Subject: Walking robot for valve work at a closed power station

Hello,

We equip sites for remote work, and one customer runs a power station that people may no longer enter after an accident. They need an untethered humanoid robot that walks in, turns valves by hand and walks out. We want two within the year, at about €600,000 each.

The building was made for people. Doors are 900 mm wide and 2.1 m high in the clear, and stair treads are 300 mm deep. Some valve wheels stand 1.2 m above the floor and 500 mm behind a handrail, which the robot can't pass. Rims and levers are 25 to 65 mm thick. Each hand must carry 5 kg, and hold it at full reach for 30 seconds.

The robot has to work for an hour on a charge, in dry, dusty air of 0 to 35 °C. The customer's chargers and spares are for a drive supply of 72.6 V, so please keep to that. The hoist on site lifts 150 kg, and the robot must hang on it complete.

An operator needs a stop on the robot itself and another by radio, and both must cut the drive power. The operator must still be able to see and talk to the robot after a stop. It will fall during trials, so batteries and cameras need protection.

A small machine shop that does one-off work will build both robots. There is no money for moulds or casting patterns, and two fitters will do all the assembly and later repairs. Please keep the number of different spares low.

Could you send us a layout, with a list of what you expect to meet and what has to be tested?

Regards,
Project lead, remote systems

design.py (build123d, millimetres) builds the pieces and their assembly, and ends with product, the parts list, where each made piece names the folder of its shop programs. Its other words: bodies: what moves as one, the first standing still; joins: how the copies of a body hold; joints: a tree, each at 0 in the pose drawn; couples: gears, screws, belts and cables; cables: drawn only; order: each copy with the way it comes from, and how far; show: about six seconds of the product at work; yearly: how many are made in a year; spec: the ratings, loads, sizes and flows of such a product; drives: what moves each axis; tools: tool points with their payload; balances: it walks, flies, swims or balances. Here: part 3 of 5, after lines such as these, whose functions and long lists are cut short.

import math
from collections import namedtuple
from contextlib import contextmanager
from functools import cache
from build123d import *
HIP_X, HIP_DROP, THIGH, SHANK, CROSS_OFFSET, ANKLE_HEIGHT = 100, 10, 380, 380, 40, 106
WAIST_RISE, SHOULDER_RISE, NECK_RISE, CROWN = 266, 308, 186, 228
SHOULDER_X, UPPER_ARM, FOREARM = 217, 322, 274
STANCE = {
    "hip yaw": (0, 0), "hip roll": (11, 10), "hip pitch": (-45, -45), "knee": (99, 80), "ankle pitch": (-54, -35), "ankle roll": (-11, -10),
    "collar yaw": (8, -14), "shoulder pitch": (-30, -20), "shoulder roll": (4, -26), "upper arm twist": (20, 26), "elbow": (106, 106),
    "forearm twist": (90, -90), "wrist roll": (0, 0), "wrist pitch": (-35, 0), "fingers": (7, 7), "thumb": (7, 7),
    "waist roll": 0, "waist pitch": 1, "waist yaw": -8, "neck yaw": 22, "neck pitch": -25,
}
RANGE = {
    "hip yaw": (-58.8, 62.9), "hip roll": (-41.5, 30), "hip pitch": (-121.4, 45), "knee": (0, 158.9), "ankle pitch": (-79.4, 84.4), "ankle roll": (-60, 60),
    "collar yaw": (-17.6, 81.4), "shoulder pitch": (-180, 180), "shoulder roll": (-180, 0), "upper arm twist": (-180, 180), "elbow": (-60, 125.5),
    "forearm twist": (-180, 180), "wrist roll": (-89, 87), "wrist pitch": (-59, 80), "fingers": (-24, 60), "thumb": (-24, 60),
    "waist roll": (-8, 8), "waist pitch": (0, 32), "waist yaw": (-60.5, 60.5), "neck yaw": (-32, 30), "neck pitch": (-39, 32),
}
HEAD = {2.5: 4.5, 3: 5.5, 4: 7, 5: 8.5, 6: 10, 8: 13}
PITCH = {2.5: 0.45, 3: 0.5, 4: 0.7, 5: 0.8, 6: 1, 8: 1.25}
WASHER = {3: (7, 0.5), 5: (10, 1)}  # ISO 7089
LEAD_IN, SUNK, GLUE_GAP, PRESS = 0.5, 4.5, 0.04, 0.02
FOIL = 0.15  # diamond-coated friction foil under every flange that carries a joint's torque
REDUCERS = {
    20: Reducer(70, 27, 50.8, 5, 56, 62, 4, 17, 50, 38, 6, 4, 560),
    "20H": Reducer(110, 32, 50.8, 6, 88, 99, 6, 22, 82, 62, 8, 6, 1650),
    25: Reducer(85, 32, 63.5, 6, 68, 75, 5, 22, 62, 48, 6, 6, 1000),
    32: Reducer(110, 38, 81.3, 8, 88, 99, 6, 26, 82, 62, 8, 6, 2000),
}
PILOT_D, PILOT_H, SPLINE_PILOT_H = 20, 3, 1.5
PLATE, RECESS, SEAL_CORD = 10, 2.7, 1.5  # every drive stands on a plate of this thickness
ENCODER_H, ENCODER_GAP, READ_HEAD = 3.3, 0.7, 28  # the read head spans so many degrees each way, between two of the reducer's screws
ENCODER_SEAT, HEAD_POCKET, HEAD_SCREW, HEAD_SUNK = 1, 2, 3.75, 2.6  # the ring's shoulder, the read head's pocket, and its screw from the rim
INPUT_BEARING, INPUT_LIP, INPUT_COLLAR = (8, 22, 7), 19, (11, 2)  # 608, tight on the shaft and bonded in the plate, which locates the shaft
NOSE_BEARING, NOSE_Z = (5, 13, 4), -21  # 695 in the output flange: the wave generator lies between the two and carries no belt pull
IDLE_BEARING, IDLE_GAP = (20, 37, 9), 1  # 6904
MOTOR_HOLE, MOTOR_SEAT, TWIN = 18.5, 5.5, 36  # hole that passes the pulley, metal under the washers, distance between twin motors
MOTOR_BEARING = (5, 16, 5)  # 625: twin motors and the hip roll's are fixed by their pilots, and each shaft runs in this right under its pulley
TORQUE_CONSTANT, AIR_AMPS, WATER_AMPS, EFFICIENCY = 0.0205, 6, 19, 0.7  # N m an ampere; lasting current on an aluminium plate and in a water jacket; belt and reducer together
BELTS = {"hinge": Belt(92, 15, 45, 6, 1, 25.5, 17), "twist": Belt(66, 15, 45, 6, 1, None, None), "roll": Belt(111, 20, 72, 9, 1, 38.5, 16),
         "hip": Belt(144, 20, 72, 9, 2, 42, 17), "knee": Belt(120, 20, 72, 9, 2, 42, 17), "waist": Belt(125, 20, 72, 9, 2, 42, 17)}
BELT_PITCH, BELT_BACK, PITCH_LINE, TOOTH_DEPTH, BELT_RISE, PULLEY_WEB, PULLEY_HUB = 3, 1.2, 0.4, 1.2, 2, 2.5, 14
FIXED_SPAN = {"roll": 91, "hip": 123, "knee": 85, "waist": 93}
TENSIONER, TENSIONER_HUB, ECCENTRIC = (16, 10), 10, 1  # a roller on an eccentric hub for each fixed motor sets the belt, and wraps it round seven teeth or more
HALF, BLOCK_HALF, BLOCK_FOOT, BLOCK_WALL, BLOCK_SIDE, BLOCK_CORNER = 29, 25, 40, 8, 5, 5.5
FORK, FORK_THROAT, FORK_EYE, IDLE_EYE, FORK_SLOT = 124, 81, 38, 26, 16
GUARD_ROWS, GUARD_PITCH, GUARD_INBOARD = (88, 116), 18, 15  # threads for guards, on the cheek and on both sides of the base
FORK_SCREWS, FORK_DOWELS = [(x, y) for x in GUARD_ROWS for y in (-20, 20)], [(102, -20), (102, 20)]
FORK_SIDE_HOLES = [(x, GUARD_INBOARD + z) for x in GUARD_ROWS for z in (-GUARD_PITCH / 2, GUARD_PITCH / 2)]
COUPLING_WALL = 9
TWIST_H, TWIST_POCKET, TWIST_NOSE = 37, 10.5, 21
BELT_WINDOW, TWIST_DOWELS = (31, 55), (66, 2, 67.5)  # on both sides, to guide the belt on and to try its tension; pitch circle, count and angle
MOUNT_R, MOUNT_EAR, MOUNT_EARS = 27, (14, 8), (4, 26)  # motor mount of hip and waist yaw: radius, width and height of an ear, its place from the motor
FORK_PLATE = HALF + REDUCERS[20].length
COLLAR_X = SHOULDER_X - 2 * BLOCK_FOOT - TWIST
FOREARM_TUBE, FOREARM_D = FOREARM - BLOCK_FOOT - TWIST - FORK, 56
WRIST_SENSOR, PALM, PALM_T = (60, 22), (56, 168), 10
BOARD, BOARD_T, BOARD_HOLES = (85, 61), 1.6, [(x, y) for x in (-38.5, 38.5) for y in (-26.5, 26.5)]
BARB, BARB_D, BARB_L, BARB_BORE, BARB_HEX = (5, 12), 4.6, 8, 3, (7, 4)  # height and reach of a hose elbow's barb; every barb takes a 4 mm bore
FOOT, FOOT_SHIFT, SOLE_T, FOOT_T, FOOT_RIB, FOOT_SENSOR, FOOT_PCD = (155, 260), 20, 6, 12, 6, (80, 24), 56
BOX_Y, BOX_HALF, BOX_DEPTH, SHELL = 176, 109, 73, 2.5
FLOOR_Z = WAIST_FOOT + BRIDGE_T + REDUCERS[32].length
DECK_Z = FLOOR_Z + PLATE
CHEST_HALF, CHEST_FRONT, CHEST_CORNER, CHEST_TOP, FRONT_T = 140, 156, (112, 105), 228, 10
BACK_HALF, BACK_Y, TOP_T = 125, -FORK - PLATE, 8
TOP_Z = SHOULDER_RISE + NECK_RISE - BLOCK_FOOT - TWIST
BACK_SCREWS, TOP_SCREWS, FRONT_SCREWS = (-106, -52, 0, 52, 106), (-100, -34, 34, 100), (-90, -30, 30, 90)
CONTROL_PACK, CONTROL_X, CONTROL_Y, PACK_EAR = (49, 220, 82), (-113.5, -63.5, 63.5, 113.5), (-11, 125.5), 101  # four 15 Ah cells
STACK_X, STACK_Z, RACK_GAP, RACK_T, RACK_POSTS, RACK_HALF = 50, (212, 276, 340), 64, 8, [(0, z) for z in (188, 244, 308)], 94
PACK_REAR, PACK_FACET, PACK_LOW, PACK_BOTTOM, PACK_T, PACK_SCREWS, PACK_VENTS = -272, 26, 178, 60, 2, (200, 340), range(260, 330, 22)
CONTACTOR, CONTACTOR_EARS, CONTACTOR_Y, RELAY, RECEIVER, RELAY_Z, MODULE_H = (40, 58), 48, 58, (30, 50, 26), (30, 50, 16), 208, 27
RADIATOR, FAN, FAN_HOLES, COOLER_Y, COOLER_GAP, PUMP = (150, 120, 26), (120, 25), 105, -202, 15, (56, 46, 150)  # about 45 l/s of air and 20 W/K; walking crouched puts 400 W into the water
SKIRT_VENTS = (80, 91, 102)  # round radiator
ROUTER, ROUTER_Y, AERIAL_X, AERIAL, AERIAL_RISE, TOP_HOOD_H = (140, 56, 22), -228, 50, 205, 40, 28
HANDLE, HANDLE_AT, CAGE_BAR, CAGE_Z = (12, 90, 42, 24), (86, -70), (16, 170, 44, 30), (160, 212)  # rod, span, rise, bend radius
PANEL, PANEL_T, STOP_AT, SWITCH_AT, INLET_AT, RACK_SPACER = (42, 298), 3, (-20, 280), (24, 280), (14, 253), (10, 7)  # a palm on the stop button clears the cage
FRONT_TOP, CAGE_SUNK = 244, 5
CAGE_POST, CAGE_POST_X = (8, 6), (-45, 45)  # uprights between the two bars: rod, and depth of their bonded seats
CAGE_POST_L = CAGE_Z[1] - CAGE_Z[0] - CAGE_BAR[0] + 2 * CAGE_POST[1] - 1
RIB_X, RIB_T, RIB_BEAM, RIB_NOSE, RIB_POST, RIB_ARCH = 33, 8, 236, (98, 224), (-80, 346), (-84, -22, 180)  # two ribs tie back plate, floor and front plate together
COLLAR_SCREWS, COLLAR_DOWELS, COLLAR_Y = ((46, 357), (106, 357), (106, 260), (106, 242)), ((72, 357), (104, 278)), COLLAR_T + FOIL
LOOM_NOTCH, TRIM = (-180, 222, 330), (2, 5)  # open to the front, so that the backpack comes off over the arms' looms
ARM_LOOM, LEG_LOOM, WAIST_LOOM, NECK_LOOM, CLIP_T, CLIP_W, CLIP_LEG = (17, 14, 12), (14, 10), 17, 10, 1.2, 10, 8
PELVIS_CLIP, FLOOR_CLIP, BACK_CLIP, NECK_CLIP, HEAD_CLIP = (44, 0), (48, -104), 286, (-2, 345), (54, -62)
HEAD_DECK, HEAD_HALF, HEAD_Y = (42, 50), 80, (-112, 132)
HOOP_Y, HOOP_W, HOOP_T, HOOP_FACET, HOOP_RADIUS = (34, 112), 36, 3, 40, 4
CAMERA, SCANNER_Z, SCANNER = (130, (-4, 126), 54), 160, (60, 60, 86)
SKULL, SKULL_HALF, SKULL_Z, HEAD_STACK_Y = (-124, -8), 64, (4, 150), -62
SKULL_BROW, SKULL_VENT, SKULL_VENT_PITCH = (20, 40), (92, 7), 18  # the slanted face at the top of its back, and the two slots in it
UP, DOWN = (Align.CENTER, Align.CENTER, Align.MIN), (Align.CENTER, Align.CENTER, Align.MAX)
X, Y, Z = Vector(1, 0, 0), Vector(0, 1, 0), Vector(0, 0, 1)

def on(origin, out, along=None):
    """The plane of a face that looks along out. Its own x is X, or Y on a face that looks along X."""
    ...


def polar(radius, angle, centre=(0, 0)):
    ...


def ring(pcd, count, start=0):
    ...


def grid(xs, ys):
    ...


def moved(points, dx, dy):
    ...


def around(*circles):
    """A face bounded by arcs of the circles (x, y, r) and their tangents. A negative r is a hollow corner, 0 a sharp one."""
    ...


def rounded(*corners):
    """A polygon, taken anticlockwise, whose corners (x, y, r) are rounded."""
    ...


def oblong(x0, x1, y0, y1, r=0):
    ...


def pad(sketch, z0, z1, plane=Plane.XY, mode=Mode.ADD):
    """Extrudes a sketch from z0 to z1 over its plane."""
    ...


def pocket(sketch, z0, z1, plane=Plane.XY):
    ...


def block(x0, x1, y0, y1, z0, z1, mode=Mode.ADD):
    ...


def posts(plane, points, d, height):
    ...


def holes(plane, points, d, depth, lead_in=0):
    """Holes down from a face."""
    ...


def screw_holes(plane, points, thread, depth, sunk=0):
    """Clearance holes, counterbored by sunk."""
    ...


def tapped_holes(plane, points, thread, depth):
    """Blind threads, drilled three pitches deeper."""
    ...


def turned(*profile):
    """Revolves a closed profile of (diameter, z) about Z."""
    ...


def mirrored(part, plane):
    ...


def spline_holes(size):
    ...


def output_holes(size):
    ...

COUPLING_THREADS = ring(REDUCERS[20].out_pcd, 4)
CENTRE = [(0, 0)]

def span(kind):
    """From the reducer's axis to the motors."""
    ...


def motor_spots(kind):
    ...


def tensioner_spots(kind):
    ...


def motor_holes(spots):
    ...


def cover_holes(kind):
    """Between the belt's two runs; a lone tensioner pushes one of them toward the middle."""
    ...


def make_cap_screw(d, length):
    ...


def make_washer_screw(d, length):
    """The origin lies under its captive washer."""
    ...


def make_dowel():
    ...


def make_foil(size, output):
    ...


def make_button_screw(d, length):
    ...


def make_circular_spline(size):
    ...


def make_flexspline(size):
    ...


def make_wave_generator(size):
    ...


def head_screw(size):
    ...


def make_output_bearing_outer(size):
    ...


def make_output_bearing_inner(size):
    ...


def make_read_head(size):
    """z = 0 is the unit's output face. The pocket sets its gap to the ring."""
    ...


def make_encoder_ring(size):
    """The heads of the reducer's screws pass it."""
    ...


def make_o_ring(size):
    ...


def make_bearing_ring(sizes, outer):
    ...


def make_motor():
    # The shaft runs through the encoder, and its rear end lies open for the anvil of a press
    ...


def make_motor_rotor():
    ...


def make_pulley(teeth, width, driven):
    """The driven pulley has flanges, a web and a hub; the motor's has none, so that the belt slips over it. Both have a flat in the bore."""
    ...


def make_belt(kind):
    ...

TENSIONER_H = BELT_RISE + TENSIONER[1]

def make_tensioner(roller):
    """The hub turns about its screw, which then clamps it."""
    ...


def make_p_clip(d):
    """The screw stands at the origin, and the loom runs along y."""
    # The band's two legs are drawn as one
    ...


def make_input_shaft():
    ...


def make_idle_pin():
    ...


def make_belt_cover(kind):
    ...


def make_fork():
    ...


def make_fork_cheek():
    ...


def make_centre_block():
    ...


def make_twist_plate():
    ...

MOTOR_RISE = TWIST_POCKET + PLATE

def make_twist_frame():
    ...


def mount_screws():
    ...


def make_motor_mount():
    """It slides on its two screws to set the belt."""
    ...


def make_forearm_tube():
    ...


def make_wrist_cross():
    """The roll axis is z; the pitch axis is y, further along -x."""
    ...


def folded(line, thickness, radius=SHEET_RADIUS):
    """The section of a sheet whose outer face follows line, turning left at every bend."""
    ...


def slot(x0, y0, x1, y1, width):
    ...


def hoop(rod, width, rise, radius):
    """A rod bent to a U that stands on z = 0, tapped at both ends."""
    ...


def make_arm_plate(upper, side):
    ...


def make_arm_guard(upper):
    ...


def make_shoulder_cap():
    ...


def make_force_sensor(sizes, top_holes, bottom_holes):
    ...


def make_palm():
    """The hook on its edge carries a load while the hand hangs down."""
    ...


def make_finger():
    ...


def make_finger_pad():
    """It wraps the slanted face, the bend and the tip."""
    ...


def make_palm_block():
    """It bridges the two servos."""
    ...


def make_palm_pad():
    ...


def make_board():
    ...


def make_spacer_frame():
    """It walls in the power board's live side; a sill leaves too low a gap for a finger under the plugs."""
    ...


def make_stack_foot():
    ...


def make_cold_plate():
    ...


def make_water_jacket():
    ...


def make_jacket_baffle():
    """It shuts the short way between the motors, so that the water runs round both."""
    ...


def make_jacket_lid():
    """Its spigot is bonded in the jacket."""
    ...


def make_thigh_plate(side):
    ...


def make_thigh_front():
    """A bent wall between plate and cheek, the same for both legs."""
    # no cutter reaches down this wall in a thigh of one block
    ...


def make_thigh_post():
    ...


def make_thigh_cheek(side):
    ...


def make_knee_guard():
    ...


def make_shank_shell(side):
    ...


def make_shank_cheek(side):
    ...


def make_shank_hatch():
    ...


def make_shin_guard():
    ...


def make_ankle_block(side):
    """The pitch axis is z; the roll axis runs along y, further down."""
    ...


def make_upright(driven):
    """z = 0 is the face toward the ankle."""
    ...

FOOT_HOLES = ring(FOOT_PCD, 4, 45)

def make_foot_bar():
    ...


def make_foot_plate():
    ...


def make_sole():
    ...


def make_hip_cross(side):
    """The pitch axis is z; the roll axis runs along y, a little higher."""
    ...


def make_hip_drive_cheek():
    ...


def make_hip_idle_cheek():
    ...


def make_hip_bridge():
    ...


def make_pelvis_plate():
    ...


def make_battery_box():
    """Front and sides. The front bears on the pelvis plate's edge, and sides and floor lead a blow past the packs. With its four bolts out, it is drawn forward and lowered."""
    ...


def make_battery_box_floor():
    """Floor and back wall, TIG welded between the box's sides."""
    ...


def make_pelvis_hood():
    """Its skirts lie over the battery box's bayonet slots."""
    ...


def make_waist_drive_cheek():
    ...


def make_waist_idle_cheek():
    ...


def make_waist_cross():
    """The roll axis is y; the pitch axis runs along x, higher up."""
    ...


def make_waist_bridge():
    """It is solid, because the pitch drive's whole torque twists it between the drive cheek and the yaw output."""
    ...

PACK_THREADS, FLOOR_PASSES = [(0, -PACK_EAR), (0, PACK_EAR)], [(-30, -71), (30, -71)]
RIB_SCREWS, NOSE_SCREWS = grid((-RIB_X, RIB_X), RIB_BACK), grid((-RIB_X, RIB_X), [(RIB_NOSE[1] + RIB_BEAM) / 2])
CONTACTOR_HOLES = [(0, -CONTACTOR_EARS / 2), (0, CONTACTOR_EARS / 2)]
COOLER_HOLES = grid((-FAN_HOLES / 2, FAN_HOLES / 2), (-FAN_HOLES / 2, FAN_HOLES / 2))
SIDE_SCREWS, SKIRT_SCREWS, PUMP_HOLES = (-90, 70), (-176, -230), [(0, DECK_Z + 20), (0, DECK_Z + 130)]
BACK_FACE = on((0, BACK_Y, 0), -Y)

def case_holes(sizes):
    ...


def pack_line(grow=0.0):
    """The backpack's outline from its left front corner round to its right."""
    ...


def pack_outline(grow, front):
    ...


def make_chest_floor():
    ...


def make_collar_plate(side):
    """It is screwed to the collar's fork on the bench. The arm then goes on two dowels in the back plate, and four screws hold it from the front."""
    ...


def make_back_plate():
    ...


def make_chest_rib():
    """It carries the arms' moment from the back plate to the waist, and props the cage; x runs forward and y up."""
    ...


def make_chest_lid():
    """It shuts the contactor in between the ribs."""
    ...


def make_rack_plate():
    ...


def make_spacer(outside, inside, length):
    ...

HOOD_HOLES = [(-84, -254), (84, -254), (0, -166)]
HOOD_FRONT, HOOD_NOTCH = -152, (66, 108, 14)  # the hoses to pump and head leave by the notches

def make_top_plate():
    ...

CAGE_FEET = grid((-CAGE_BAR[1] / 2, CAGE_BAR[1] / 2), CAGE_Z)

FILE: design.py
def make_front_plate():
    with BuildPart() as plate:
        half = [(CHEST_CORNER[0], FLOOR_Z, 4), (CHEST_CORNER[0], CHEST_TOP, 4), (PANEL[0], FRONT_TOP, 8), (*PANEL, 8)]
        pad(rounded(*half, *((-x, z, r) for x, z, r in half[::-1])), 0, FRONT_T)
        holes(Plane.XY.offset(FRONT_T), [STOP_AT, SWITCH_AT, INLET_AT], 16.25, FRONT_T)
        holes(Plane.XY.offset(FRONT_T), [STOP_AT, SWITCH_AT, INLET_AT], 24, FRONT_T - PANEL_T)
        for x in (-45, 0, 45):
            pocket(oblong(x - 18, x + 18, DECK_Z + 12, CAGE_Z[1] - 14, 8), 0, FRONT_T)
        screw_holes(Plane.XY.offset(FRONT_T), [(x, FLOOR_Z + PLATE / 2) for x in FRONT_SCREWS] + NOSE_SCREWS, 5, FRONT_T)
        screw_holes(on((0, 0, 0), -Z, -X), CAGE_FEET, 5, FRONT_T, CAGE_SUNK)
    return plate.part


def make_cage_bar():
    (rod, _, rise, _), (d, seat) = CAGE_BAR, CAGE_POST
    with BuildPart() as bar:
        add(hoop(*CAGE_BAR))
        holes(on((0, rod / 2, rise), Y), grid(CAGE_POST_X, [0]), d + 0.1, seat)
    return bar.part


def make_cage_post():
    with BuildPart() as post:
        posts(Plane.XY, CENTRE, CAGE_POST[0], CAGE_POST_L)
    return post.part


def make_handle():
    return hoop(*HANDLE)


def make_chest_cover(side):
    def outline(grow):
        return rounded((inner, 0.3 - FORK, 0), (CHEST_HALF + grow, 0.3 - FORK, 0), (CHEST_HALF + grow, CHEST_CORNER[1] + 0.3 * grow, 5 + grow), (CHEST_CORNER[0] + 1.2 * grow + 0.2, CHEST_FRONT - 0.3, 0), (inner, CHEST_FRONT - 0.3, 0))
    inner = RIB_X + RIB_T / 2 + 0.3
    with BuildPart() as cover:
        pad(outline(SHELL), FLOOR_Z, CHEST_TOP)
        pocket(outline(0), FLOOR_Z, CHEST_TOP - SHELL)
        screw_holes(on((CHEST_HALF + SHELL, 0, FLOOR_Z + PLATE / 2), X), [(y, 0) for y in SIDE_SCREWS], 4, SHELL)
        for z in range(DECK_Z + 20, CHEST_TOP - 15, 12):
            pocket(slot(-60, z, 40, z, 4), 0, SHELL, on((CHEST_HALF, 0, 0), X))
    return cover.part if side > 0 else mirrored(cover.part, Plane.YZ)


def make_case(sizes, foot=4):
    """A closed case that stands on z = 0, with a sunk screw hole at each end."""
    with BuildPart() as case:
        pad(oblong(-sizes[0] / 2, sizes[0] / 2, -sizes[1] / 2, sizes[1] / 2, 5), 0, sizes[2])
        screw_holes(Plane.XY.offset(sizes[2]), case_holes(sizes), 4, sizes[2], sizes[2] - foot)
        if sizes == ROUTER:
            holes(Plane.XY.offset(sizes[2]), [(-AERIAL_X, 0), (AERIAL_X, 0)], 6, 8)
    return case.part


def make_contactor():
    """A sealed can on a flange, with a cap over its two studs."""
    d, height = CONTACTOR
    with BuildPart() as can:
        pad(around((0, -CONTACTOR_EARS / 2, 6), (0, CONTACTOR_EARS / 2, 6)), 0, 4)
        posts(Plane.XY, CENTRE, d, height - 14)
        pad(oblong(-d / 2 + 2, d / 2 - 2, -8, 8, 4), height - 14, height)
        screw_holes(Plane.XY.offset(4), CONTACTOR_HOLES, 4, 4)
    return can.part


def make_module():
    """A finned case with a driver's hole pattern."""
    x, y = BOARD[0] / 2, BOARD[1] / 2
    with BuildPart() as case:
        pad(oblong(-x, x, -y, y, 3), 0, MODULE_H)
        for u in range(-28, 29, 8):
            block(u - 2, u + 2, -y, y, MODULE_H - 6, MODULE_H, Mode.SUBTRACT)
        screw_holes(Plane.XY.offset(MODULE_H), BOARD_HOLES, 3, MODULE_H)
    return case.part


def make_control_pack():
    with BuildPart() as pack:
        pad(oblong(-CONTROL_PACK[0] / 2, CONTROL_PACK[0] / 2, -CONTROL_PACK[1] / 2, CONTROL_PACK[1] / 2, 5), 0, CONTROL_PACK[2])
        holes(on((0, 0, 0), -Z), PACK_THREADS, 5, 10)
    return pack.part


PUMP_BARBS, RADIATOR_BARBS = [(-19, PUMP[1] / 2 - FORK), (19, PUMP[1] / 2 - FORK)], [(-40, 0), (40, 0)]
PUMP_INLET = on((-18, PUMP[1] - FORK, DECK_Z + 110), Y)


def make_pump():
    with BuildPart() as pump:
        pad(oblong(-PUMP[0] / 2, PUMP[0] / 2, -FORK, PUMP[1] - FORK, 8), DECK_Z, DECK_Z + PUMP[2])
        posts(on((0, PUMP[1] / 2 - FORK, DECK_Z + PUMP[2]), Z), CENTRE, 24, 10)
        posts(Plane.XY.offset(DECK_Z + PUMP[2]), PUMP_BARBS, BARB_D, BARB_L)
        posts(PUMP_INLET, CENTRE, BARB_D, BARB_L)
        holes(BACK_FACE.offset(-PLATE), PUMP_HOLES, 4, 8)
    return pump.part


def make_radiator():
    with BuildPart() as radiator:
        pad(oblong(-RADIATOR[0] / 2, RADIATOR[0] / 2, -RADIATOR[1] / 2, RADIATOR[1] / 2, 4), -RADIATOR[2], 0)
        for x in range(-42, 43, 12):
            block(x - 4, x + 4, -46, 46, -RADIATOR[2], 0, Mode.SUBTRACT)
        posts(on((0, RADIATOR[1] / 2, 6 - RADIATOR[2]), Y), RADIATOR_BARBS, BARB_D, BARB_L)
        screw_holes(Plane.XY, COOLER_HOLES, 4, RADIATOR[2])
    return radiator.part


def make_fan():
    with BuildPart() as fan:
        pad(oblong(-FAN[0] / 2, FAN[0] / 2, -FAN[0] / 2, FAN[0] / 2, 6), -FAN[1], 0)
        holes(Plane.XY, CENTRE, FAN[0] - 6, FAN[1])
        posts(on((0, 0, 0), -Z), CENTRE, 42, FAN[1] - 2)
        with Locations((0, 0, -FAN[1] / 2)), PolarLocations(39, 7), Locations(Rot(40, 0, 0)):
            Box(38, 16, 1.5)
        screw_holes(Plane.XY, COOLER_HOLES, 4, FAN[1])
    return fan.part


def make_backpack():
    with BuildPart() as shell:
        pad(folded(pack_line(PACK_T), PACK_T), PACK_LOW, TOP_Z)
        for s in (-1, 1):
            flank = on((s * (BACK_HALF + PACK_T), 0, 0), s * X, Z)
            screw_holes(flank, [(z, -s * (BACK_Y + PLATE / 2)) for z in PACK_SCREWS], 4, PACK_T)
            pocket(oblong(*LOOM_NOTCH[1:], *sorted((-s * LOOM_NOTCH[0], s * (FORK - 10))), 6), -PACK_T, 0, flank)
        for z in PACK_VENTS:
            pocket(slot(-50, z, 50, z, 9), 0, PACK_T, on((0, PACK_REAR, 0), -Y))
    return shell.part


def make_edge_trim():
    """The sheet's edge lies on y = 0."""
    wall, depth = TRIM
    with BuildPart() as trim:
        pad(oblong(-PACK_T / 2 - wall, PACK_T / 2 + wall, -depth, wall, 1.5), LOOM_NOTCH[1] + 6, LOOM_NOTCH[2] - 6)
        pocket(oblong(-PACK_T / 2, PACK_T / 2, -depth, 0), *LOOM_NOTCH[1:])
    return trim.part


def make_backpack_skirt():
    front, bevel = BACK_Y - 10, 14
    with BuildPart() as skirt:
        pad(pack_outline(SHELL, front), PACK_BOTTOM + bevel, PACK_LOW - 0.3)
        loft([Pos(0, 0, PACK_BOTTOM) * pack_outline(SHELL - bevel / 2, front), Pos(0, 0, PACK_BOTTOM + bevel) * pack_outline(SHELL, front)])
        pocket(pack_outline(0, front), PACK_BOTTOM + bevel + 1, PACK_LOW)
        pocket(pack_outline(-bevel / 2, front), PACK_BOTTOM + SHELL, PACK_LOW)
        for s in (-1, 1):
            screw_holes(on((s * (BACK_HALF + SHELL), 0, FLOOR_Z + PLATE / 2), s * X), [(y, 0) for y in SKIRT_SCREWS], 4, SHELL)
        for x in range(-50, 51, 10):
            pocket(slot(x, COOLER_Y - 44, x, COOLER_Y + 44, 6), PACK_BOTTOM, PACK_BOTTOM + SHELL)
        fan = FLOOR_Z - COOLER_GAP - RADIATOR[2] - FAN[1]  # a collar leads outside air to the fan, and the warm air leaves by the flanks and the open front
        with Locations((0, COOLER_Y, PACK_BOTTOM + SHELL)):
            Cylinder(FAN[0] / 2 - 2.5, fan - 0.5 - PACK_BOTTOM - SHELL, align=UP)
        holes(Plane.XY.offset(fan), [(0, COOLER_Y)], FAN[0] - 8, fan - PACK_BOTTOM - SHELL)
        holes(Plane.XY.offset(fan), moved(COOLER_HOLES, 0, COOLER_Y), HEAD[4] + 2, fan - PACK_BOTTOM)
        for s in (-1, 1):
            for z in SKIRT_VENTS:
                pocket(slot(COOLER_Y - 34, z, COOLER_Y + 44, z, 6), 0, s * SHELL, on((s * BACK_HALF, 0, 0), X))
    return skirt.part


def make_top_hood():
    top = TOP_Z + TOP_HOOD_H
    with BuildPart() as hood:
        loft([Pos(0, 0, TOP_Z) * pack_outline(PACK_T, HOOD_FRONT), Pos(0, 0, top) * pack_outline(-9, HOOD_FRONT - 6)])
        loft([Pos(0, 0, TOP_Z) * pack_outline(-1.5, HOOD_FRONT - SHELL), Pos(0, 0, top - SHELL) * pack_outline(-11, HOOD_FRONT - 8)], mode=Mode.SUBTRACT)
        for s in (-1, 1):
            block(*sorted((s * HOOD_NOTCH[0], s * HOOD_NOTCH[1])), HOOD_FRONT - 10, HOOD_FRONT, TOP_Z, TOP_Z + HOOD_NOTCH[2], Mode.SUBTRACT)
        posts(Plane.XY.offset(TOP_Z), HOOD_HOLES, 12, TOP_HOOD_H - 1)
        screw_holes(Plane.XY.offset(top), HOOD_HOLES, 4, TOP_HOOD_H, TOP_HOOD_H - 4)
        holes(Plane.XY.offset(top), [(-AERIAL_X, ROUTER_Y), (AERIAL_X, ROUTER_Y)], 18, SHELL)
    return hood.part


def make_aerial():
    """A rod on a swivel, leaning toward -y."""
    lean = on((0, 0, 14), Vector(0, *polar(1, 180 - AERIAL_RISE)))
    with BuildPart() as aerial:
        turned((0, -6), (6, -6), (6, 0), (14, 0), (14, 10), (0, 10))
        with Locations((0, 0, 14)):
            Sphere(8.5)
        with Locations(lean):
            Cone(8, 5.5, AERIAL, align=UP)
    return aerial.part


def make_stop_button():
    with BuildPart() as button:
        turned((0, -28), (15, -28), (15, -10), (16, -10), (16, 0), (20, 0), (20, 5), (14, 5), (14, 13), (30, 13), (30, 22), (22, 27), (0, 27))
    return button.part


def make_charge_inlet():
    """Under its cap."""
    with BuildPart() as inlet:
        turned((0, -16), (12, -16), (12, -10), (16, -10), (16, 0), (20, 0), (20, 2), (18, 2), (18, 11), (16, 13), (0, 13))
    return inlet.part

def make_key_switch():
    with BuildPart() as switch:
        turned((0, -28), (15, -28), (15, -10), (16, -10), (16, 0), (20, 0), (20, 4), (17, 7), (0, 7))
        block(-0.9, 0.9, -4, 4, 3, 7, Mode.SUBTRACT)
    return switch.part


# ---------------------------------------------------------------- head

DECK_SCREWS = [(-z, x) for x, z in FORK_SIDE_HOLES]
CAMERA_HOLES = grid((-57, 57), (16, 104))
SKULL_HOLES = grid((-54, 54), (-20, -96))
HOOP_LINE = [(HEAD_HALF + HOOP_T, HEAD_DECK[0] - 4), (HEAD_HALF + HOOP_T, CROWN - HOOP_FACET), (HEAD_HALF + HOOP_T - HOOP_FACET, CROWN),
             (HOOP_FACET - HEAD_HALF - HOOP_T, CROWN), (-HEAD_HALF - HOOP_T, CROWN - HOOP_FACET), (-HEAD_HALF - HOOP_T, HEAD_DECK[0] - 4)]
HOOP_HOLES = [(y, sum(HEAD_DECK) / 2) for y in (-10, 10)]


def make_head_deck():
    half = [(SKULL_HALF - SHELL - 0.5, HEAD_Y[0], 6), (SKULL_HALF - SHELL - 0.5, -4, 10), (HEAD_HALF, 10, 4), (HEAD_HALF, HEAD_Y[1], 2)]
    top = Plane.XY.offset(HEAD_DECK[1])
    with BuildPart() as deck:
        pad(rounded(*half, *((-x, y, r) for x, y, r in half[::-1])), *HEAD_DECK)
        pad(oblong(-GUARD_INBOARD - 16, 16 - GUARD_INBOARD, FORK_THROAT, FORK, 4), BLOCK_HALF, HEAD_DECK[0])
        for x0, x1, y0, y1 in ((-44, 44, -20, 60), (14, 42, 70, 120), (-30, 30, -92, -32)):
            pocket(oblong(x0, x1, y0, y1, 10), *HEAD_DECK)
        screw_holes(top, DECK_SCREWS, 4, HEAD_DECK[1] - BLOCK_HALF, 12)
        holes(top, CAMERA_HOLES, 5, HEAD_DECK[1] - HEAD_DECK[0])
        holes(top, moved(BOARD_HOLES, 0, HEAD_STACK_Y), 3, HEAD_DECK[1] - HEAD_DECK[0])
        holes(top, [*SKULL_HOLES, HEAD_CLIP], 4, HEAD_DECK[1] - HEAD_DECK[0])
        for s in (-1, 1):
            tapped_holes(on((s * HEAD_HALF, 0, sum(HEAD_DECK) / 2), s * X), [(y + dy, 0) for y in HOOP_Y for dy, _ in HOOP_HOLES], 4, 7)
    return deck.part


def make_head_hoop():
    with BuildPart() as guard:
        pad(folded(HOOP_LINE, HOOP_T, HOOP_RADIUS), -HOOP_W / 2, HOOP_W / 2, Plane.XZ)
        flank = on((HEAD_HALF + HOOP_T, 0, 0), X)
        screw_holes(flank, HOOP_HOLES, 4, 2 * (HEAD_HALF + HOOP_T))
        holes(flank, [(0, 120)], 14, 2 * (HEAD_HALF + HOOP_T))
    return guard.part


def make_skull():
    def section(inset):
        rear, front, (low, high) = SKULL[0] + inset, SKULL[1] - inset, SKULL_Z
        return rounded((rear + 22, low + inset, 6), (-52, low + inset, 6), (front, HEAD_DECK[1] - 6 + inset, 4), (front, high - inset, 4), (rear + SKULL_BROW[0] - inset / 2, high - inset, 6), (rear, high - SKULL_BROW[1], 6), (rear, low + 26, 6))
    with BuildPart() as skull:
        pad(section(0), -SKULL_HALF, SKULL_HALF, Plane.YZ)
        chamfer(skull.edges().group_by(Axis.X)[0] + skull.edges().group_by(Axis.X)[-1], 2)
        pocket(section(SHELL), SHELL - SKULL_HALF, SKULL_HALF - SHELL, Plane.YZ)
        block(SHELL - SKULL_HALF, SKULL_HALF - SHELL, HEAD_Y[0] - 1, 0, 0, HEAD_DECK[1] + 1, Mode.SUBTRACT)
        brow = on((0, SKULL[0] + SKULL_BROW[0] / 2, SKULL_Z[1] - SKULL_BROW[1] / 2), Vector(0, -SKULL_BROW[1], SKULL_BROW[0]).normalized())
        for y in (-SKULL_VENT_PITCH / 2, SKULL_VENT_PITCH / 2):
            pocket(slot((SKULL_VENT[1] - SKULL_VENT[0]) / 2, y, (SKULL_VENT[0] - SKULL_VENT[1]) / 2, y, SKULL_VENT[1]), -2 * SHELL, 0, brow)
        posts(Plane.XY.offset(HEAD_DECK[1]), SKULL_HOLES, 12, SKULL_Z[1] - HEAD_DECK[1] - 1)
        screw_holes(Plane.XY.offset(SKULL_Z[1]), SKULL_HOLES, 4, SKULL_Z[1] - HEAD_DECK[1], SKULL_Z[1] - HEAD_DECK[1] - 4)
    return skull.part


SCANNER_Y = 60


def make_sensor_head():
    (width, (rear, front), height), low = CAMERA, HEAD_DECK[1]
    face = on((0, front, low + height / 2), Y)
    with BuildPart() as sensor:
        pad(oblong(-width / 2, width / 2, low, low + height, 3), -front, -rear, Plane.XZ)
        pad(around((0, SCANNER_Z, 50), (-50, low + height - 10, 0), (50, low + height - 10, 0)), 0.05 - SCANNER_Y, -rear, Plane.XZ)
        holes(face, [(-35, 0), (35, 0)], 36, 6)
        posts(face.offset(-6), [(-35, 0), (35, 0)], 20, 4)
        holes(face, [(0, -12), (0, 12)], 14, 2)
        holes(on((0, SCANNER_Y, SCANNER_Z), Y), CENTRE, 20.1, 20)
        screw_holes(Plane.XY.offset(low + height), CAMERA_HOLES, 5, height, height - 4)
    return sensor.part


def make_scanner():
    """It spins about y."""
    w, depth, h = SCANNER
    with BuildPart() as scanner:
        posts(on((0, -19, 0), Y), CENTRE, 20, 19)
        posts(on((0, 0, 0), Y), CENTRE, 70, 5)
        pad(oblong(-w / 2, w / 2, 5, 5 + depth, 6), -h / 2, 0)
        with Locations((0, 5 + depth / 2, 0)):
            Cone(w / 2 - 3, w / 2 - 7, h / 2 - 14, align=UP)
        posts(on((0, 5 + depth / 2, h / 2 - 14), Z), CENTRE, w - 8, 14)
    return scanner.part


# ---------------------------------------------------------------- the robot: copies, bodies, joints and order of assembly

PIECES, MAKERS, COPIES, BODIES, AXES, LINKS = {}, {}, {}, {}, {}, {}
JOINS, JOINTS, COUPLES, DRIVES, CABLES, TOOLS, CLIPS = [], [], [], [], [], [], {}
STEPS = [[]]
BLACK, BARE, PRINTED, YELLOW = "#1d1e20 anodised", "aluminium", "#1d1e20 plastic", "#e8b423 paint"
AL7075, AL6061, AL5052 = "aluminium 7075-T6", "aluminium 6061-T6", "aluminium 5052-H32"
Link = namedtuple("Link", "name place")


def made(name, maker, material, finish, *sizes, **more):
    PIECES[name], MAKERS[name] = {"folder": name.lower().replace(" ", "_"), "material": material, "finish": finish, **more}, (maker, sizes)


def bought(name, maker, unit, *sizes, **more):
    PIECES[name], MAKERS[name] = {"bought": unit, **more}, (maker, sizes)


def threads(plane, points, d, depth):
    return [{"male": False, "d": d, "pitch": PITCH[d], "from": listed(plane.from_local_coords((*p, 0))), "to": listed(plane.from_local_coords((*p, -depth)))} for p in points]


def listed(vector):
    return [round(v, 6) for v in vector]


def frame(origin=(0, 0, 0), out=Z, along=None):
    return on(origin, out, along).location


def point(place, *at):
    return listed((place * Pos(*at)).position)


def way(place, vector):
    return listed((place * Pos(vector)).position - place.position)


def put(piece, body, place):
    COPIES.setdefault(piece, []).append(place)
    name = f"{piece}-{len(COPIES[piece])}"
    BODIES.setdefault(body, []).append(name)
    return name


def step(names, place=None, *moves):
    """A step of assembly; the moves lead from the piece's place outward, along the axes of place."""
    path = {"path": [way(place, move) for move in moves]} if moves else {}
    STEPS[-1].append({"put": [names] if isinstance(names, str) else names, **path})


def fit(piece, body, place, *moves):
    name = put(piece, body, place)
    step(name, place, *moves)
    return name


@contextmanager
def group(name, place=None, *moves):
    """What is put inside is built aside, and then goes in as one."""
    STEPS.append([])
    yield
    steps = STEPS.pop()
    STEPS[-1].append({"group": name, "steps": steps})
    step("@" + name, place, *moves)


def screws(body, place, points, d, length, button=False, travel=None):
    """Screws whose heads bear on the plane z = 0 of place."""
    piece = f"{'Button screw' if button else 'Cap screw'} M{d}x{length}"
    bought(piece, make_button_screw if button else make_cap_screw, f"{'ISO7380' if button else 'ISO4762'} M{d}x{length}", d, length, finish="blackened steel")
    step([put(piece, body, place * Pos(*p)) for p in points], place, Z * (travel or length + 60))


FLIP = Rot(180, 0, 0)


def dowels(body, place, points, host):
    """place lies on the joint face and looks out of the host."""
    pins = [put("Dowel", body, place * Pos(*p)) for p in points]
    step(pins, place, Z * 30)
    JOINS.extend([pin, host, "press"] for pin in pins)


def p_clip(name, body, place, d, out, loop, *at, length=10):
    """A clip on a face that looks along out, with its screw at the point and its loop on the side named."""
    seat = place * frame(at, out, -loop)
    fit(f"Loom clip {d}", body, seat, Z * 20)
    screws(body, seat * Pos(0, 0, 2 * CLIP_T), CENTRE, 4, length, button=True, travel=20)
    CLIPS[name] = body, seat * frame((-CLIP_LEG - d / 2, 0, d / 2 + CLIP_T), Y)


def joint(axis_name, side, parent, body, offset, axis):
    """The next link of a limb, in the stance. side is -1, 1, or 0 in the middle."""
    prefix = ("", "right ", "left ")[side]
    angle = STANCE[axis_name][side > 0] if side else STANCE[axis_name]
    low, high = RANGE[axis_name]
    if side < 0 and axis in (Y, Z):
        low, high = -high, -low
    place = parent.place * Pos(offset) * Location((0, 0, 0), axis, angle)
    JOINTS.append({"name": prefix + axis_name, "type": "hinge", "on": parent.name, "moves": prefix + body, "at": point(place, 0, 0, 0), "axis": way(place, axis), "range": [round(low - angle, 1), round(high - angle, 1)]})
    LINKS[prefix + body] = Link(prefix + body, place)
    return JOINTS[-1], LINKS[prefix + body]


GEARING = {(20, 160): 262, ("20H", 160): 262, (25, 160): 210, (32, 160): 180, (32, 100): 288}  # size and ratio: degrees a second at the reducer's highest input speed
for size, ratio in GEARING:
    r, tag, gear = REDUCERS[size], f"{size} i{ratio}", REDUCERS[20 if size == "20H" else size]
    unit, steel = f"strain wave reducer, short cup unit {size}, {ratio} to 1, with Oldham hub and sealed crossed roller bearing", {"material": "alloy steel", "finish": "bright steel"}
    bought(f"Circular spline {tag}", make_circular_spline, unit, size, material="cast iron", finish="blackened steel", grams=0.13 * r.grams)
    bought(f"Flexspline {tag}", make_flexspline, unit, size, **steel, grams=0.04 * gear.grams)
    bought(f"Wave generator {tag}", make_wave_generator, unit, size, **steel, grams=0.1 * gear.grams)
    bought(f"Crossed roller outer ring {tag}", make_output_bearing_outer, unit, size, material="bearing steel", finish="blackened steel", grams=0.4 * r.grams,
           threads=threads(on((0, 0, ENCODER_H + ENCODER_GAP + HEAD_POCKET - r.length), -Z), head_screw(size), 2.5, 5))
    bought(f"Crossed roller inner ring {tag}", make_output_bearing_inner, unit, size, **steel, grams=0.33 * r.grams, threads=threads(on((0, 0, -r.length), -Z), output_holes(size), r.out_screw, r.length / 2 - 1))
for size, r in REDUCERS.items():
    unit = f"absolute ring encoder {r.od} x {r.flange}, 19 bit, 5 V"
    bought(f"Read head {r.od}", make_read_head, unit, size, material="FR4", finish="black plastic", grams=4)
    bought(f"Encoder ring {r.od}", make_encoder_ring, unit, size, material="steel", finish="dark grey plastic", grams=r.od / 7)
    bought(f"O-ring {r.od}", make_o_ring, f"ORING {r.pilot - 4}x{SEAL_CORD}", size)
    for name, outside, output in (("Output", r.flange - 2 * ENCODER_SEAT, True), ("Spline", r.od, False)):
        bought(f"{name} foil {r.od}", make_foil, f"diamond-coated friction shim {outside} x {FOIL}, friction 0.6", size, output, material="steel", finish="nickel")
for name, unit, sizes, grams in (("Input bearing", "sealed ball bearing 608, 8 x 22 x 7", INPUT_BEARING, 12), ("Nose bearing", "sealed ball bearing 695, 5 x 13 x 4", NOSE_BEARING, 2.5),
                                 ("Motor bearing", "sealed ball bearing 625, 5 x 16 x 5", MOTOR_BEARING, 5), ("Idle bearing", "sealed ball bearing 6904, 20 x 37 x 9", IDLE_BEARING, 37)):
    bought(f"{name} outer ring", make_bearing_ring, unit, sizes, True, material="bearing steel", finish="blackened steel", grams=0.7 * grams)
    bought(f"{name} inner ring", make_bearing_ring, unit, sizes, False, material="bearing steel", finish="blackened steel", grams=0.3 * grams)
MOTOR = "brushless four-pole motor 30 x 64, 200 W, 20.5 mN m/A, 25000 rpm, with incremental encoder and temperature sensor"
bought("Motor", make_motor, MOTOR, material="steel", finish="blackened steel", grams=250, threads=threads(Plane.XY, motor_holes(CENTRE), 3, 5.5))
bought("Motor rotor", make_motor_rotor, MOTOR, material="steel", finish="bright steel", grams=65)
for name, d, length in (("Motor screw", 3, 10), ("Mount screw", 5, 16)):
    bought(name, make_washer_screw, f"socket cap screw M{d} x {length} with captive washer", d, length, material="steel", finish="blackened steel",
           threads=[{**threads(Plane.XY, CENTRE, d, length - WASHER[d][1])[0], "male": True}])
bought("Dowel", make_dowel, "hardened dowel pin 5 x 12, m6", material="bearing steel", finish="bright steel")
TENSIONER_UNIT = f"belt tensioner: ball-bearing roller {TENSIONER[0]} x {TENSIONER[1]} on an eccentric hub for an M4 screw"
bought("Tensioner hub", make_tensioner, TENSIONER_UNIT, False, material="steel", finish="bright steel", grams=5)
bought("Tensioner roller", make_tensioner, TENSIONER_UNIT, True, material="bearing steel", finish="bright steel", grams=8)
for d in (*ARM_LOOM, *LEG_LOOM, WAIST_LOOM, NECK_LOOM):
    bought(f"Loom clip {d}", make_p_clip, f"nylon loop clamp for a {d} mm loom, on one M4 screw", d, material="PA6", finish="black plastic", grams=1)
for kind, b in BELTS.items():
    bought(f"{kind.capitalize()} belt", make_belt, f"high-torque timing belt 3 mm pitch, {b.width} wide, {b.teeth} teeth", kind, material="rubber", finish="black rubber", grams=b.teeth * b.width / 150, flexible=True)
    for teeth in (b.driving, b.driven):
        bought(f"Pulley {teeth}T {b.width}", make_pulley, f"timing pulley 3 mm pitch, {teeth} teeth, {b.width} mm belt, bore with flat", teeth, b.width, teeth == b.driven, material="aluminium 6061", finish=BARE)
    if kind != "twist":
        made(f"{kind.capitalize()} belt cover", make_belt_cover, "PA12", PRINTED, kind)
made("Input shaft", make_input_shaft, "alloy steel 42CrMo4", "blackened steel")
made("Idle pin", make_idle_pin, "alloy steel 42CrMo4", "blackened steel")
for name, maker in (("Fork", make_fork), ("Fork cheek", make_fork_cheek), ("Centre block", make_centre_block), ("Twist plate", make_twist_plate), ("Twist frame", make_twist_frame),
                    ("Motor mount", make_motor_mount), ("Forearm tube", make_forearm_tube), ("Wrist cross", make_wrist_cross)):
    made(name, maker, AL7075, BLACK)


class Drive:
    """One axis. place lies on the reducer's side of the plate and looks toward the belt; output is the face that the other link takes.

    It is rated by what its motors give for hours. Standing on one leg and reaching with the payload ask more: the controller then draws on the windings' heat capacity,
    up to peak, and watches each winding by its sensor and a thermal model. No peak takes more than 48 A."""

    def __init__(self, joint, fixed, place, output, size=20, kind="hinge", ratio=160, amps=AIR_AMPS, peak=147):
        AXES[joint["name"]] = self
        self.joint, self.name, self.fixed, self.place, self.output, self.size, self.kind, self.ratio = joint, joint["name"], fixed, place, output, size, kind, ratio
        self.moving = joint["moves"] if fixed == joint["on"] else joint["on"]
        self.input, self.belt, self.motors, self.pulleys = f"{self.name} input", BELTS[kind], [], []
        rated = self.belt.motors * amps * TORQUE_CONSTANT * self.belt.driven / self.belt.driving * ratio * EFFICIENCY
        self.rating = {"rated": int(rated), "peak": peak, "speed": GEARING[size, ratio]}

    def spindle(self, body, place):
        JOINTS.append({"name": body, "type": "hinge", "on": self.fixed, "moves": body, "at": point(place, 0, 0, 0), "axis": self.joint["axis"]})

    def shaft(self, plate):
        self.spindle(self.input, self.place)
        self.plate, seat = plate, self.place * Pos(0, 0, INPUT_COLLAR[1])
        rings = [put("Input bearing outer ring", self.fixed, seat), put("Input bearing inner ring", self.input, seat)]
        step(rings, self.place, Z * -40)
        self.axle = fit("Input shaft", self.input, self.place, Z * -50)
        self.driven = fit(f"Pulley {self.belt.driven}T {self.belt.width}", self.input, self.place * Pos(0, 0, PLATE + 1), Z * 30)
        JOINS.extend([[rings[0], plate, "glue"], [rings[1], self.axle, "press"], [self.driven, self.axle, "glue"]])  # retaining compound; the flats carry the torque

    def seat_reducer(self):
        """The nose bearing is pressed on while the shaft's pulley end is free to stand on an anvil."""
        r, tag = REDUCERS[self.size], f"{self.size} i{self.ratio}"
        fit(f"O-ring {r.od}", self.fixed, self.place * Pos(0, 0, (RECESS + SPLINE_PILOT_H) / 2), Z * -30)
        fit(f"Spline foil {r.od}", self.fixed, self.place * Pos(0, 0, -FOIL), Z * -30)
        turning = self.output * Pos(0, 0, r.length)
        parts = [put(f"Circular spline {tag}", self.fixed, self.place), put(f"Crossed roller outer ring {tag}", self.fixed, self.place), put(f"Wave generator {tag}", self.input, self.place),
                 put(f"Flexspline {tag}", self.moving, turning), put(f"Crossed roller inner ring {tag}", self.moving, turning)]
        step(parts, self.place, Z * -90)
        self.flange, nose = parts[4], self.place * Pos(0, 0, NOSE_Z - NOSE_BEARING[2])
        rings = [put("Nose bearing outer ring", self.moving, nose), put("Nose bearing inner ring", self.input, nose)]
        step(rings, self.place, Z * -40)
        JOINS.extend([[parts[2], self.axle, "glue"], [rings[0], self.flange, "glue"], [rings[1], self.axle, "press"]])
        COUPLES.append({"follows": self.input, "drive": self.name, "ratio": -self.ratio if self.fixed == self.joint["on"] else self.ratio, "between": [parts[2], parts[3]], "unit": True})

    def fasten_reducer(self, through=0):
        """Its screws, and then the encoder."""
        r = REDUCERS[self.size]
        screws(self.fixed, self.place * Pos(0, 0, -r.grip) * FLIP, spline_holes(self.size), r.screw, 5 * round((r.grip + 9 + through) / 5))
        face = self.place * Pos(0, 0, -r.length)
        scale = fit(f"Encoder ring {r.od}", self.moving, self.output, Z * -70)
        fit(f"Read head {r.od}", self.fixed, face, Z * -70)
        screws(self.fixed, face * Pos(0, 0, ENCODER_GAP + HEAD_SUNK) * FLIP, head_screw(self.size), 2.5, 6, travel=30)
        fit(f"Output foil {r.od}", self.moving, self.output, Z * -30)
        JOINS.append([scale, self.flange, "glue"])

    def reducer(self):
        self.seat_reducer()
        self.fasten_reducer()

    def motor(self, place):
        """On the bench a sliding motor gets its pulley; a fixed one gets its bearing, pressed on with the shaft's rear end on an anvil."""
        body = f"{self.name} rotor {len(self.motors) + 1}"
        self.spindle(body, place)
        with group(body, place, Z * -110):
            self.motors.append((place, body, put("Motor", self.fixed, place), put("Motor rotor", body, place)))
            step(list(self.motors[-1][2:]))
            (self.motor_bearing if self.kind in FIXED_SPAN else self.motor_pulley)(*self.motors[-1])

    def motor_bearing(self, place, body, case, rotor):
        seat = place * Pos(0, 0, PLATE - MOTOR_BEARING[2])
        rings = [put("Motor bearing outer ring", self.fixed, seat), put("Motor bearing inner ring", body, seat)]
        step(rings, place, Z * 30)
        JOINS.extend([[rings[0], self.plate, "glue"], [rings[1], rotor, "press"]])

    def motor_pulley(self, place, body, case, rotor):
        self.pulleys.append(fit(f"Pulley {self.belt.driving}T {self.belt.width}", body, place * Pos(0, 0, PLATE + 1.5 if self.kind == "twist" else PLATE + 1), Z * 30))
        JOINS.append([self.pulleys[-1], rotor, "glue"])

    def motor_screws(self):
        for place, *_ in self.motors:
            step([put("Motor screw", self.fixed, place * Pos(*p, MOTOR_SEAT)) for p in motor_holes(CENTRE)], place, Z * 70)

    def fixed_ends(self):
        """Screws and pulleys of fixed motors go on from the belt's side."""
        for place, body, case, rotor in self.motors:
            screws(self.fixed, place * Pos(0, 0, MOTOR_SEAT), motor_holes(CENTRE), 3, 10)
            self.motor_pulley(place, body, case, rotor)

    def tensioners(self):
        for k, spot in enumerate(tensioner_spots(self.kind), 1):
            body, place = f"{self.name} tensioner {k}", self.place * Pos(*spot, PLATE)
            self.spindle(body, place)
            parts = [put("Tensioner hub", self.fixed, place), put("Tensioner roller", body, place)]
            step(parts, place, Z * 30)
            screws(self.fixed, place * Pos(-ECCENTRIC, 0, TENSIONER_H), CENTRE, 4, 20, button=True)
            COUPLES.append({"follows": body, "drive": self.input, "between": [parts[1], self.driven], "belt": self.band, "crossed": True})

    def fit_belt(self):
        self.band = put(f"{self.kind.capitalize()} belt", self.fixed, self.place * Pos(0, 0, PLATE + BELT_RISE))
        STEPS[-1].append({"put": [self.band], "in_place": "wound"})  # an endless belt, laid slack over the flanged pulley and then set by its motor or its tensioners

    def finish(self):
        COUPLES.extend({"follows": m[1], "drive": self.input, "between": [pulley, self.driven], "belt": self.band} for m, pulley in zip(self.motors, self.pulleys))
        DRIVES.append({"joint": self.name, "by": list(self.motors[0][2:]), **self.rating, "brake": False})  # twin motors are named by the first and rated together

    def beside(self, plate, cooled=False):
        """Motors on the reducer's side of the plate, and a cover over the belt."""
        self.shaft(plate)
        self.reducer()
        self.belt_stage(cooled)

    def belt_stage(self, cooled=False):
        if cooled:
            water_jacket(self)
        else:
            for spot in motor_spots(self.kind):
                self.motor(self.place * Pos(*spot))
        (self.fixed_ends if self.kind in FIXED_SPAN else self.motor_screws)()
        self.fit_belt()
        self.tensioners()
        fit(f"{self.kind.capitalize()} belt cover", self.fixed, self.place * Pos(0, 0, PLATE), Z * 30)
        screws(self.fixed, self.place * Pos(0, 0, PLATE + 4), cover_holes(self.kind), 3, 10)
        self.finish()

    def standing_motor(self, piece, *moves):
        """The piece over the belt, with the motor standing on it."""
        with group(f"{self.name} frame", self.place, *moves):
            name = fit(piece, self.fixed, self.place * Pos(0, 0, PLATE))
            self.motor(self.place * Pos(span("twist"), 0, PLATE + MOTOR_RISE) * FLIP)
            self.motor_screws()
        return name

    def opposite(self, plate, *moves):
        """The reducer under a plate, and the motor on a mount above it."""
        self.shaft(plate)
        self.reducer()
        self.fit_belt()
        self.standing_motor("Motor mount", *moves)
        step([put("Mount screw", self.fixed, self.place * Pos(*p, PLATE + MOUNT_EAR[1])) for p in mount_screws()], self.place, Z * 30)
        self.finish()

    def twisting_unit(self):
        """With the reducer's six screws out, the limb beyond comes off with the plate, and the belt lies free."""
        face = self.place * Pos(0, 0, PLATE + TWIST_H)
        coupling_foil(self.fixed, face * FLIP)
        housing = self.standing_motor("Twist frame", Z * -120)
        screws(self.fixed, face * Pos(0, 0, -COUPLING_WALL) * FLIP, COUPLING_THREADS, 6, 16)
        dowels(self.fixed, self.place * Pos(0, 0, PLATE + FOIL) * FLIP, [(x, -y) for x, y in ring(*TWIST_DOWELS)], housing)
        fit("Spline foil 70", self.fixed, self.place * Pos(0, 0, PLATE), Z * -30)
        with group(f"{self.name} plate", self.place, Z * -40):
            self.shaft(fit("Twist plate", self.fixed, self.place))
            self.seat_reducer()
            self.fit_belt()
        self.fasten_reducer(through=PLATE)
        self.finish()

    def output_screws(self, wall, travel=None):
        r = REDUCERS[self.size]
        screws(self.moving, self.output * Pos(0, 0, -wall) * FLIP, output_holes(self.size), r.out_screw, max(n for n in (16, 18, 20, 25, 30, 55) if n <= wall + r.length / 2 - 3), travel=travel)


def coupling_foil(body, face):
    """On the threads of a coupling face that looks along z."""
    fit("Output foil 70", body, face * Rot(0, 0, 45), Z * 30)


Pin = namedtuple("Pin", "name body seat bearing")


def idle_bearing(pin, fork, move):
    seat = pin.seat * Pos(0, 0, IDLE_GAP)
    rings = [put("Idle bearing outer ring", fork, seat), put("Idle bearing inner ring", pin.body, seat)]
    step(rings, seat, move)
    JOINS.append([rings[1], pin.name, "press"])
    return rings[0]


def idle_pin(body, seat, host, fork=None):
    """It is pressed into the bare host on the bench; seat lies on that face and looks out. With fork, the link that takes its outer ring, the bearing is pressed on there too."""
    pin = Pin(fit("Idle pin", body, seat, Z * 30), body, seat, None)
    JOINS.append([pin.name, host, "press"])
    return pin._replace(bearing=idle_bearing(pin, fork, Z * 30)) if fork else pin


def centre_piece(piece, body, move, *places):
    """The centre of one hinge unit, or of two, with a pin opposite each output."""
    with group(f"{body} centre", places[0], move):
        host = fit(piece, body, places[0])
        return [idle_pin(body, place * Pos(0, 0, -HALF) * FLIP, host) for place in places]


def idle_cheek(piece, body, place, *pins, travel=40, clip=None):
    """A cheek closes a fork. A bearing that would cover the screws of a size 20 output comes with it, and is drawn on by a puller that grips behind the hollow pin."""
    with group(f"{body} {piece.lower()} {len(COPIES.get(piece, ())) + 1}", pins[0].seat, Z * travel):
        cheek = fit(piece, body, place)
        for pin in pins:
            JOINS.append([pin.bearing or idle_bearing(pin, body, Z * -40), cheek, "glue"])
        if clip:
            p_clip(body, body, place, *clip)
    return cheek


def close_fork(drive, place, pin):
    """Screws a hinge unit's centre piece to the output, and closes the fork."""
    drive.output_screws(BLOCK_WALL, 90)
    dowels(drive.fixed, place * Pos(0, 0, -HALF - IDLE_GAP) * FLIP, FORK_DOWELS, drive.plate)
    idle_cheek("Fork cheek", drive.fixed, place * Pos(0, 0, -HALF - IDLE_GAP), pin)
    screws(drive.fixed, place * Pos(0, 0, SUNK - HALF - IDLE_GAP - PLATE) * FLIP, FORK_SCREWS, 4, 12)


def hinge(joint, body, place, centre_place):
    return Drive(joint, body, place * Pos(0, 0, FORK_PLATE), centre_place * Pos(0, 0, HALF))


def twist(joint, parent, face, output):
    """A twisting unit on a coupling face. Both places look back up the limb."""
    drive = Drive(joint, parent, face * Pos(0, 0, -TWIST_H - PLATE), output, kind="twist")
    drive.twisting_unit()
    return drive


def arm(side, chest):
    out = X * side
    yaw, collar = joint("collar yaw", side, chest, "collar", (side * COLLAR_X, COLLAR_Y, SHOULDER_RISE), Z)
    pitch, shoulder = joint("shoulder pitch", side, collar, "shoulder", out * (SHOULDER_X - COLLAR_X), X)
    roll, upper = joint("shoulder roll", side, shoulder, "upper arm", (0, 0, 0), Y)
    turn, lower = joint("upper arm twist", side, upper, "elbow fork", Z * -UPPER_ARM, Z)
    bend, forearm = joint("elbow", side, lower, "forearm", (0, 0, 0), X)
    spin, cuff = joint("forearm twist", side, forearm, "wrist fork", Z * -FOREARM, Z)
    tilt, wrist = joint("wrist roll", side, cuff, "wrist", (0, 0, 0), Y)
    nod, hand = joint("wrist pitch", side, wrist, "hand", Z * -CROSS_OFFSET, X)
    drives = []

    # Collar hinge, its fork to the back plate and its belt underneath
    fork, centre = chest.place * frame((side * COLLAR_X, COLLAR_Y, SHOULDER_RISE), -Z, -Y), collar.place * frame(out=-Z, along=-out)
    drives.append(hinge(yaw, chest.name, fork, centre))
    drives[-1].beside(fit("Fork", chest.name, fork))
    root = fork * frame((FORK, 0, 0), X)
    coupling_foil(chest.name, root)
    fit(f"{SIDES[side]} collar plate", *chest, Y * -30)
    screws(chest.name, root * Pos(0, 0, COLLAR_Y), COUPLING_THREADS, 6, 18)
    close_fork(drives[-1], fork, *centre_piece("Centre block", collar.name, Z * -70, centre))
    drives.append(twist(pitch, collar.name, collar.place * frame(out * BLOCK_FOOT, -out, Y), shoulder.place * frame(out * -BLOCK_FOOT, -out)))

    # Shoulder hinge, the other way round
    fork, centre = upper.place * frame(out=Y, along=-Z), shoulder.place * frame(out=Y, along=out)
    pins = centre_piece("Centre block", shoulder.name, X * 40, centre)
    drives[-1].output_screws(COUPLING_WALL, 100)
    drives.append(hinge(roll, upper.name, fork, centre))
    with group(f"{upper.name} fork", fork, Z * 100):
        drives[-1].beside(fit("Fork", upper.name, fork))
    close_fork(drives[-1], fork, *pins)
    drives.append(twist(turn, upper.name, upper.place * frame(Z * -FORK, Z, out), lower.place * frame(Z * FORK)))
    arm_guards(side, upper.name, fork, shoulder=True)

    # Elbow
    fork, centre = lower.place * frame(out=-out, along=Z), forearm.place * frame(out=-out, along=Z)
    fork_name = fit("Fork", lower.name, fork, X * -40)
    drives[-1].output_screws(COUPLING_WALL, 170)
    drives.append(hinge(bend, lower.name, fork, centre))
    drives[-1].beside(fork_name)
    close_fork(drives[-1], fork, *centre_piece("Centre block", forearm.name, Z * -70, centre))
    drives.append(twist(spin, forearm.name, forearm.place * frame(Z * -BLOCK_FOOT, Z, -Y), cuff.place * frame(Z * (FORK + FOREARM_TUBE))))
    arm_guards(side, lower.name, fork, shoulder=False)

    # Wrist
    fork, centre = cuff.place * frame(out=Y, along=Z), wrist.place * frame(out=Y, along=Z)
    fit("Forearm tube", cuff.name, drives[-1].output * FLIP, Z * 30)
    fit("Output foil 70", cuff.name, drives[-1].output * FLIP * Pos(0, 0, FOREARM_TUBE - FOIL), Z * 30)
    fork_name = fit("Fork", cuff.name, fork, X * -40)
    drives[-1].output_screws(COUPLING_WALL + FOREARM_TUBE, 200)
    drives.append(hinge(tilt, cuff.name, fork, centre))
    drives[-1].beside(fork_name)
    far_centre = wrist.place * frame(Z * -CROSS_OFFSET, X, Z)
    pins = centre_piece("Wrist cross", wrist.name, Z * -70, centre, far_centre)
    close_fork(drives[-1], fork, pins[0])
    fork = hand.place * frame(out=X, along=-Z)
    drives.append(hinge(nod, hand.name, fork, far_centre))
    with group(f"{hand.name} fork", fork, Z * 100):
        fork_name = fit("Fork", hand.name, fork)
        gripper(side, hand, fork)
        drives[-1].beside(fork_name)
    close_fork(drives[-1], fork, pins[1])

    # The loom's clips go into the forks' spare threads
    row, thread = FORK_SIDE_HOLES[1]
    p_clip(upper.name, *upper, ARM_LOOM[0], -out, -Y, -side * BLOCK_HALF, thread, -row)
    p_clip(lower.name, *lower, ARM_LOOM[1], Y, out, -side * (thread - GUARD_PITCH), BLOCK_HALF, row)
    p_clip(cuff.name, *cuff, ARM_LOOM[2], out, -Y, side * BLOCK_HALF, thread, row)
    p_clip(hand.name, *hand, ARM_LOOM[2], Y, -X, thread - GUARD_PITCH * (side < 0), BLOCK_HALF, -row)


SIDES = {-1: "Left", 1: "Right"}
for side, hand_name in SIDES.items():
    for name, maker, material, finish in (("thigh plate", make_thigh_plate, AL7075, BARE), ("thigh cheek", make_thigh_cheek, AL7075, BARE), ("shank shell", make_shank_shell, AL7075, BARE),
                                          ("shank cheek", make_shank_cheek, AL7075, BARE), ("ankle block", make_ankle_block, AL7075, BLACK), ("hip cross", make_hip_cross, "steel C45", "blackened steel"),
                                          ("chest cover", make_chest_cover, "PA12", PRINTED), ("collar plate", make_collar_plate, AL7075, BLACK)):
        made(f"{hand_name} {name}", maker, material, finish, side)
    made(f"{hand_name} upper arm plate", make_arm_plate, AL5052, BARE, True, side)
    made(f"{hand_name} elbow plate", make_arm_plate, AL5052, BARE, False, side)
made("Upper arm guard", make_arm_guard, AL5052, YELLOW, True)
made("Elbow guard", make_arm_guard, AL5052, YELLOW, False)
made("Drive upright", make_upright, AL7075, BARE, True)
made("Idle upright", make_upright, AL7075, BARE, False)
made("Cage post", make_cage_post, AL6061, BLACK)
made("Rack spacer", make_spacer, AL6061, BARE, *RACK_SPACER, RACK_GAP)

for material, finish, pieces in (
        (AL7075, BLACK, {"Hip bridge": make_hip_bridge, "Hip drive cheek": make_hip_drive_cheek, "Hip idle cheek": make_hip_idle_cheek, "Pelvis plate": make_pelvis_plate, "Waist drive cheek": make_waist_drive_cheek,
                         "Waist idle cheek": make_waist_idle_cheek, "Waist cross": make_waist_cross, "Waist bridge": make_waist_bridge, "Chest floor": make_chest_floor, "Back plate": make_back_plate,
                         "Chest rib": make_chest_rib}),
        (AL7075, BARE, {"Foot bar": make_foot_bar, "Thigh post": make_thigh_post}),
        (AL6061, BLACK, {"Foot plate": make_foot_plate, "Rack plate": make_rack_plate, "Top plate": make_top_plate, "Front plate": make_front_plate, "Head deck": make_head_deck,
                         "Palm": make_palm, "Palm block": make_palm_block, "Finger": make_finger, "Water jacket": make_water_jacket, "Jacket lid": make_jacket_lid, "Cold plate": make_cold_plate}),
        ("aluminium 6061-T4", BLACK, {"Cage bar": make_cage_bar}),
        ("stainless steel 304", "stainless steel", {"Handle": make_handle}),
        (AL5052, YELLOW, {"Knee guard": make_knee_guard}),
        (AL5052, BARE, {"Shin guard": make_shin_guard, "Thigh front": make_thigh_front}),
        (AL5052, "#1d1e20 paint", {"Backpack": make_backpack, "Shank hatch": make_shank_hatch, "Battery box": make_battery_box, "Battery box floor": make_battery_box_floor}),
        (AL5052, "#55585c paint", {"Head hoop": make_head_hoop}),
        ("rubber", "black rubber", {"Sole": make_sole, "Finger pad": make_finger_pad, "Palm pad": make_palm_pad}),
        ("FR4", "green plastic", {"Power board": make_board, "Control board": make_board}),
        ("PA12", PRINTED, {"Spacer frame": make_spacer_frame, "Stack foot": make_stack_foot, "Chest lid": make_chest_lid, "Shoulder cap": make_shoulder_cap, "Pelvis hood": make_pelvis_hood, "Backpack skirt": make_backpack_skirt,
                           "Top hood": make_top_hood, "Skull": make_skull, "Jacket baffle": make_jacket_baffle})):
    for name, maker in pieces.items():
        made(name, maker, material, finish)

DARK, UNDER = {"material": "ABS", "finish": "black plastic"}, on((0, 0, 0), -Z)
for name, sizes, top, bottom, grams in (("Foot", FOOT_SENSOR, FOOT_HOLES, FOOT_HOLES, 520), ("Wrist", WRIST_SENSOR, COUPLING_THREADS, output_holes(20), 250)):
    bought(f"{name} force sensor", make_force_sensor, f"six-axis force sensor {sizes[0]} x {sizes[1]}, 12 V", sizes, top, bottom, material="aluminium", finish=BLACK, grams=grams,
           threads=threads(Plane.XY.offset(sizes[1]), top, 6, 10) + threads(UNDER, bottom, 6, 10))
SERVO_UNIT, HEAD_UNIT = "bus servo 33.5 x 58.5 x 44, 12 V, 10.6 N m, with a horn on each side", "sensor head with stereo camera and a laser scanner on a spindle motor, 12 V 20 W"
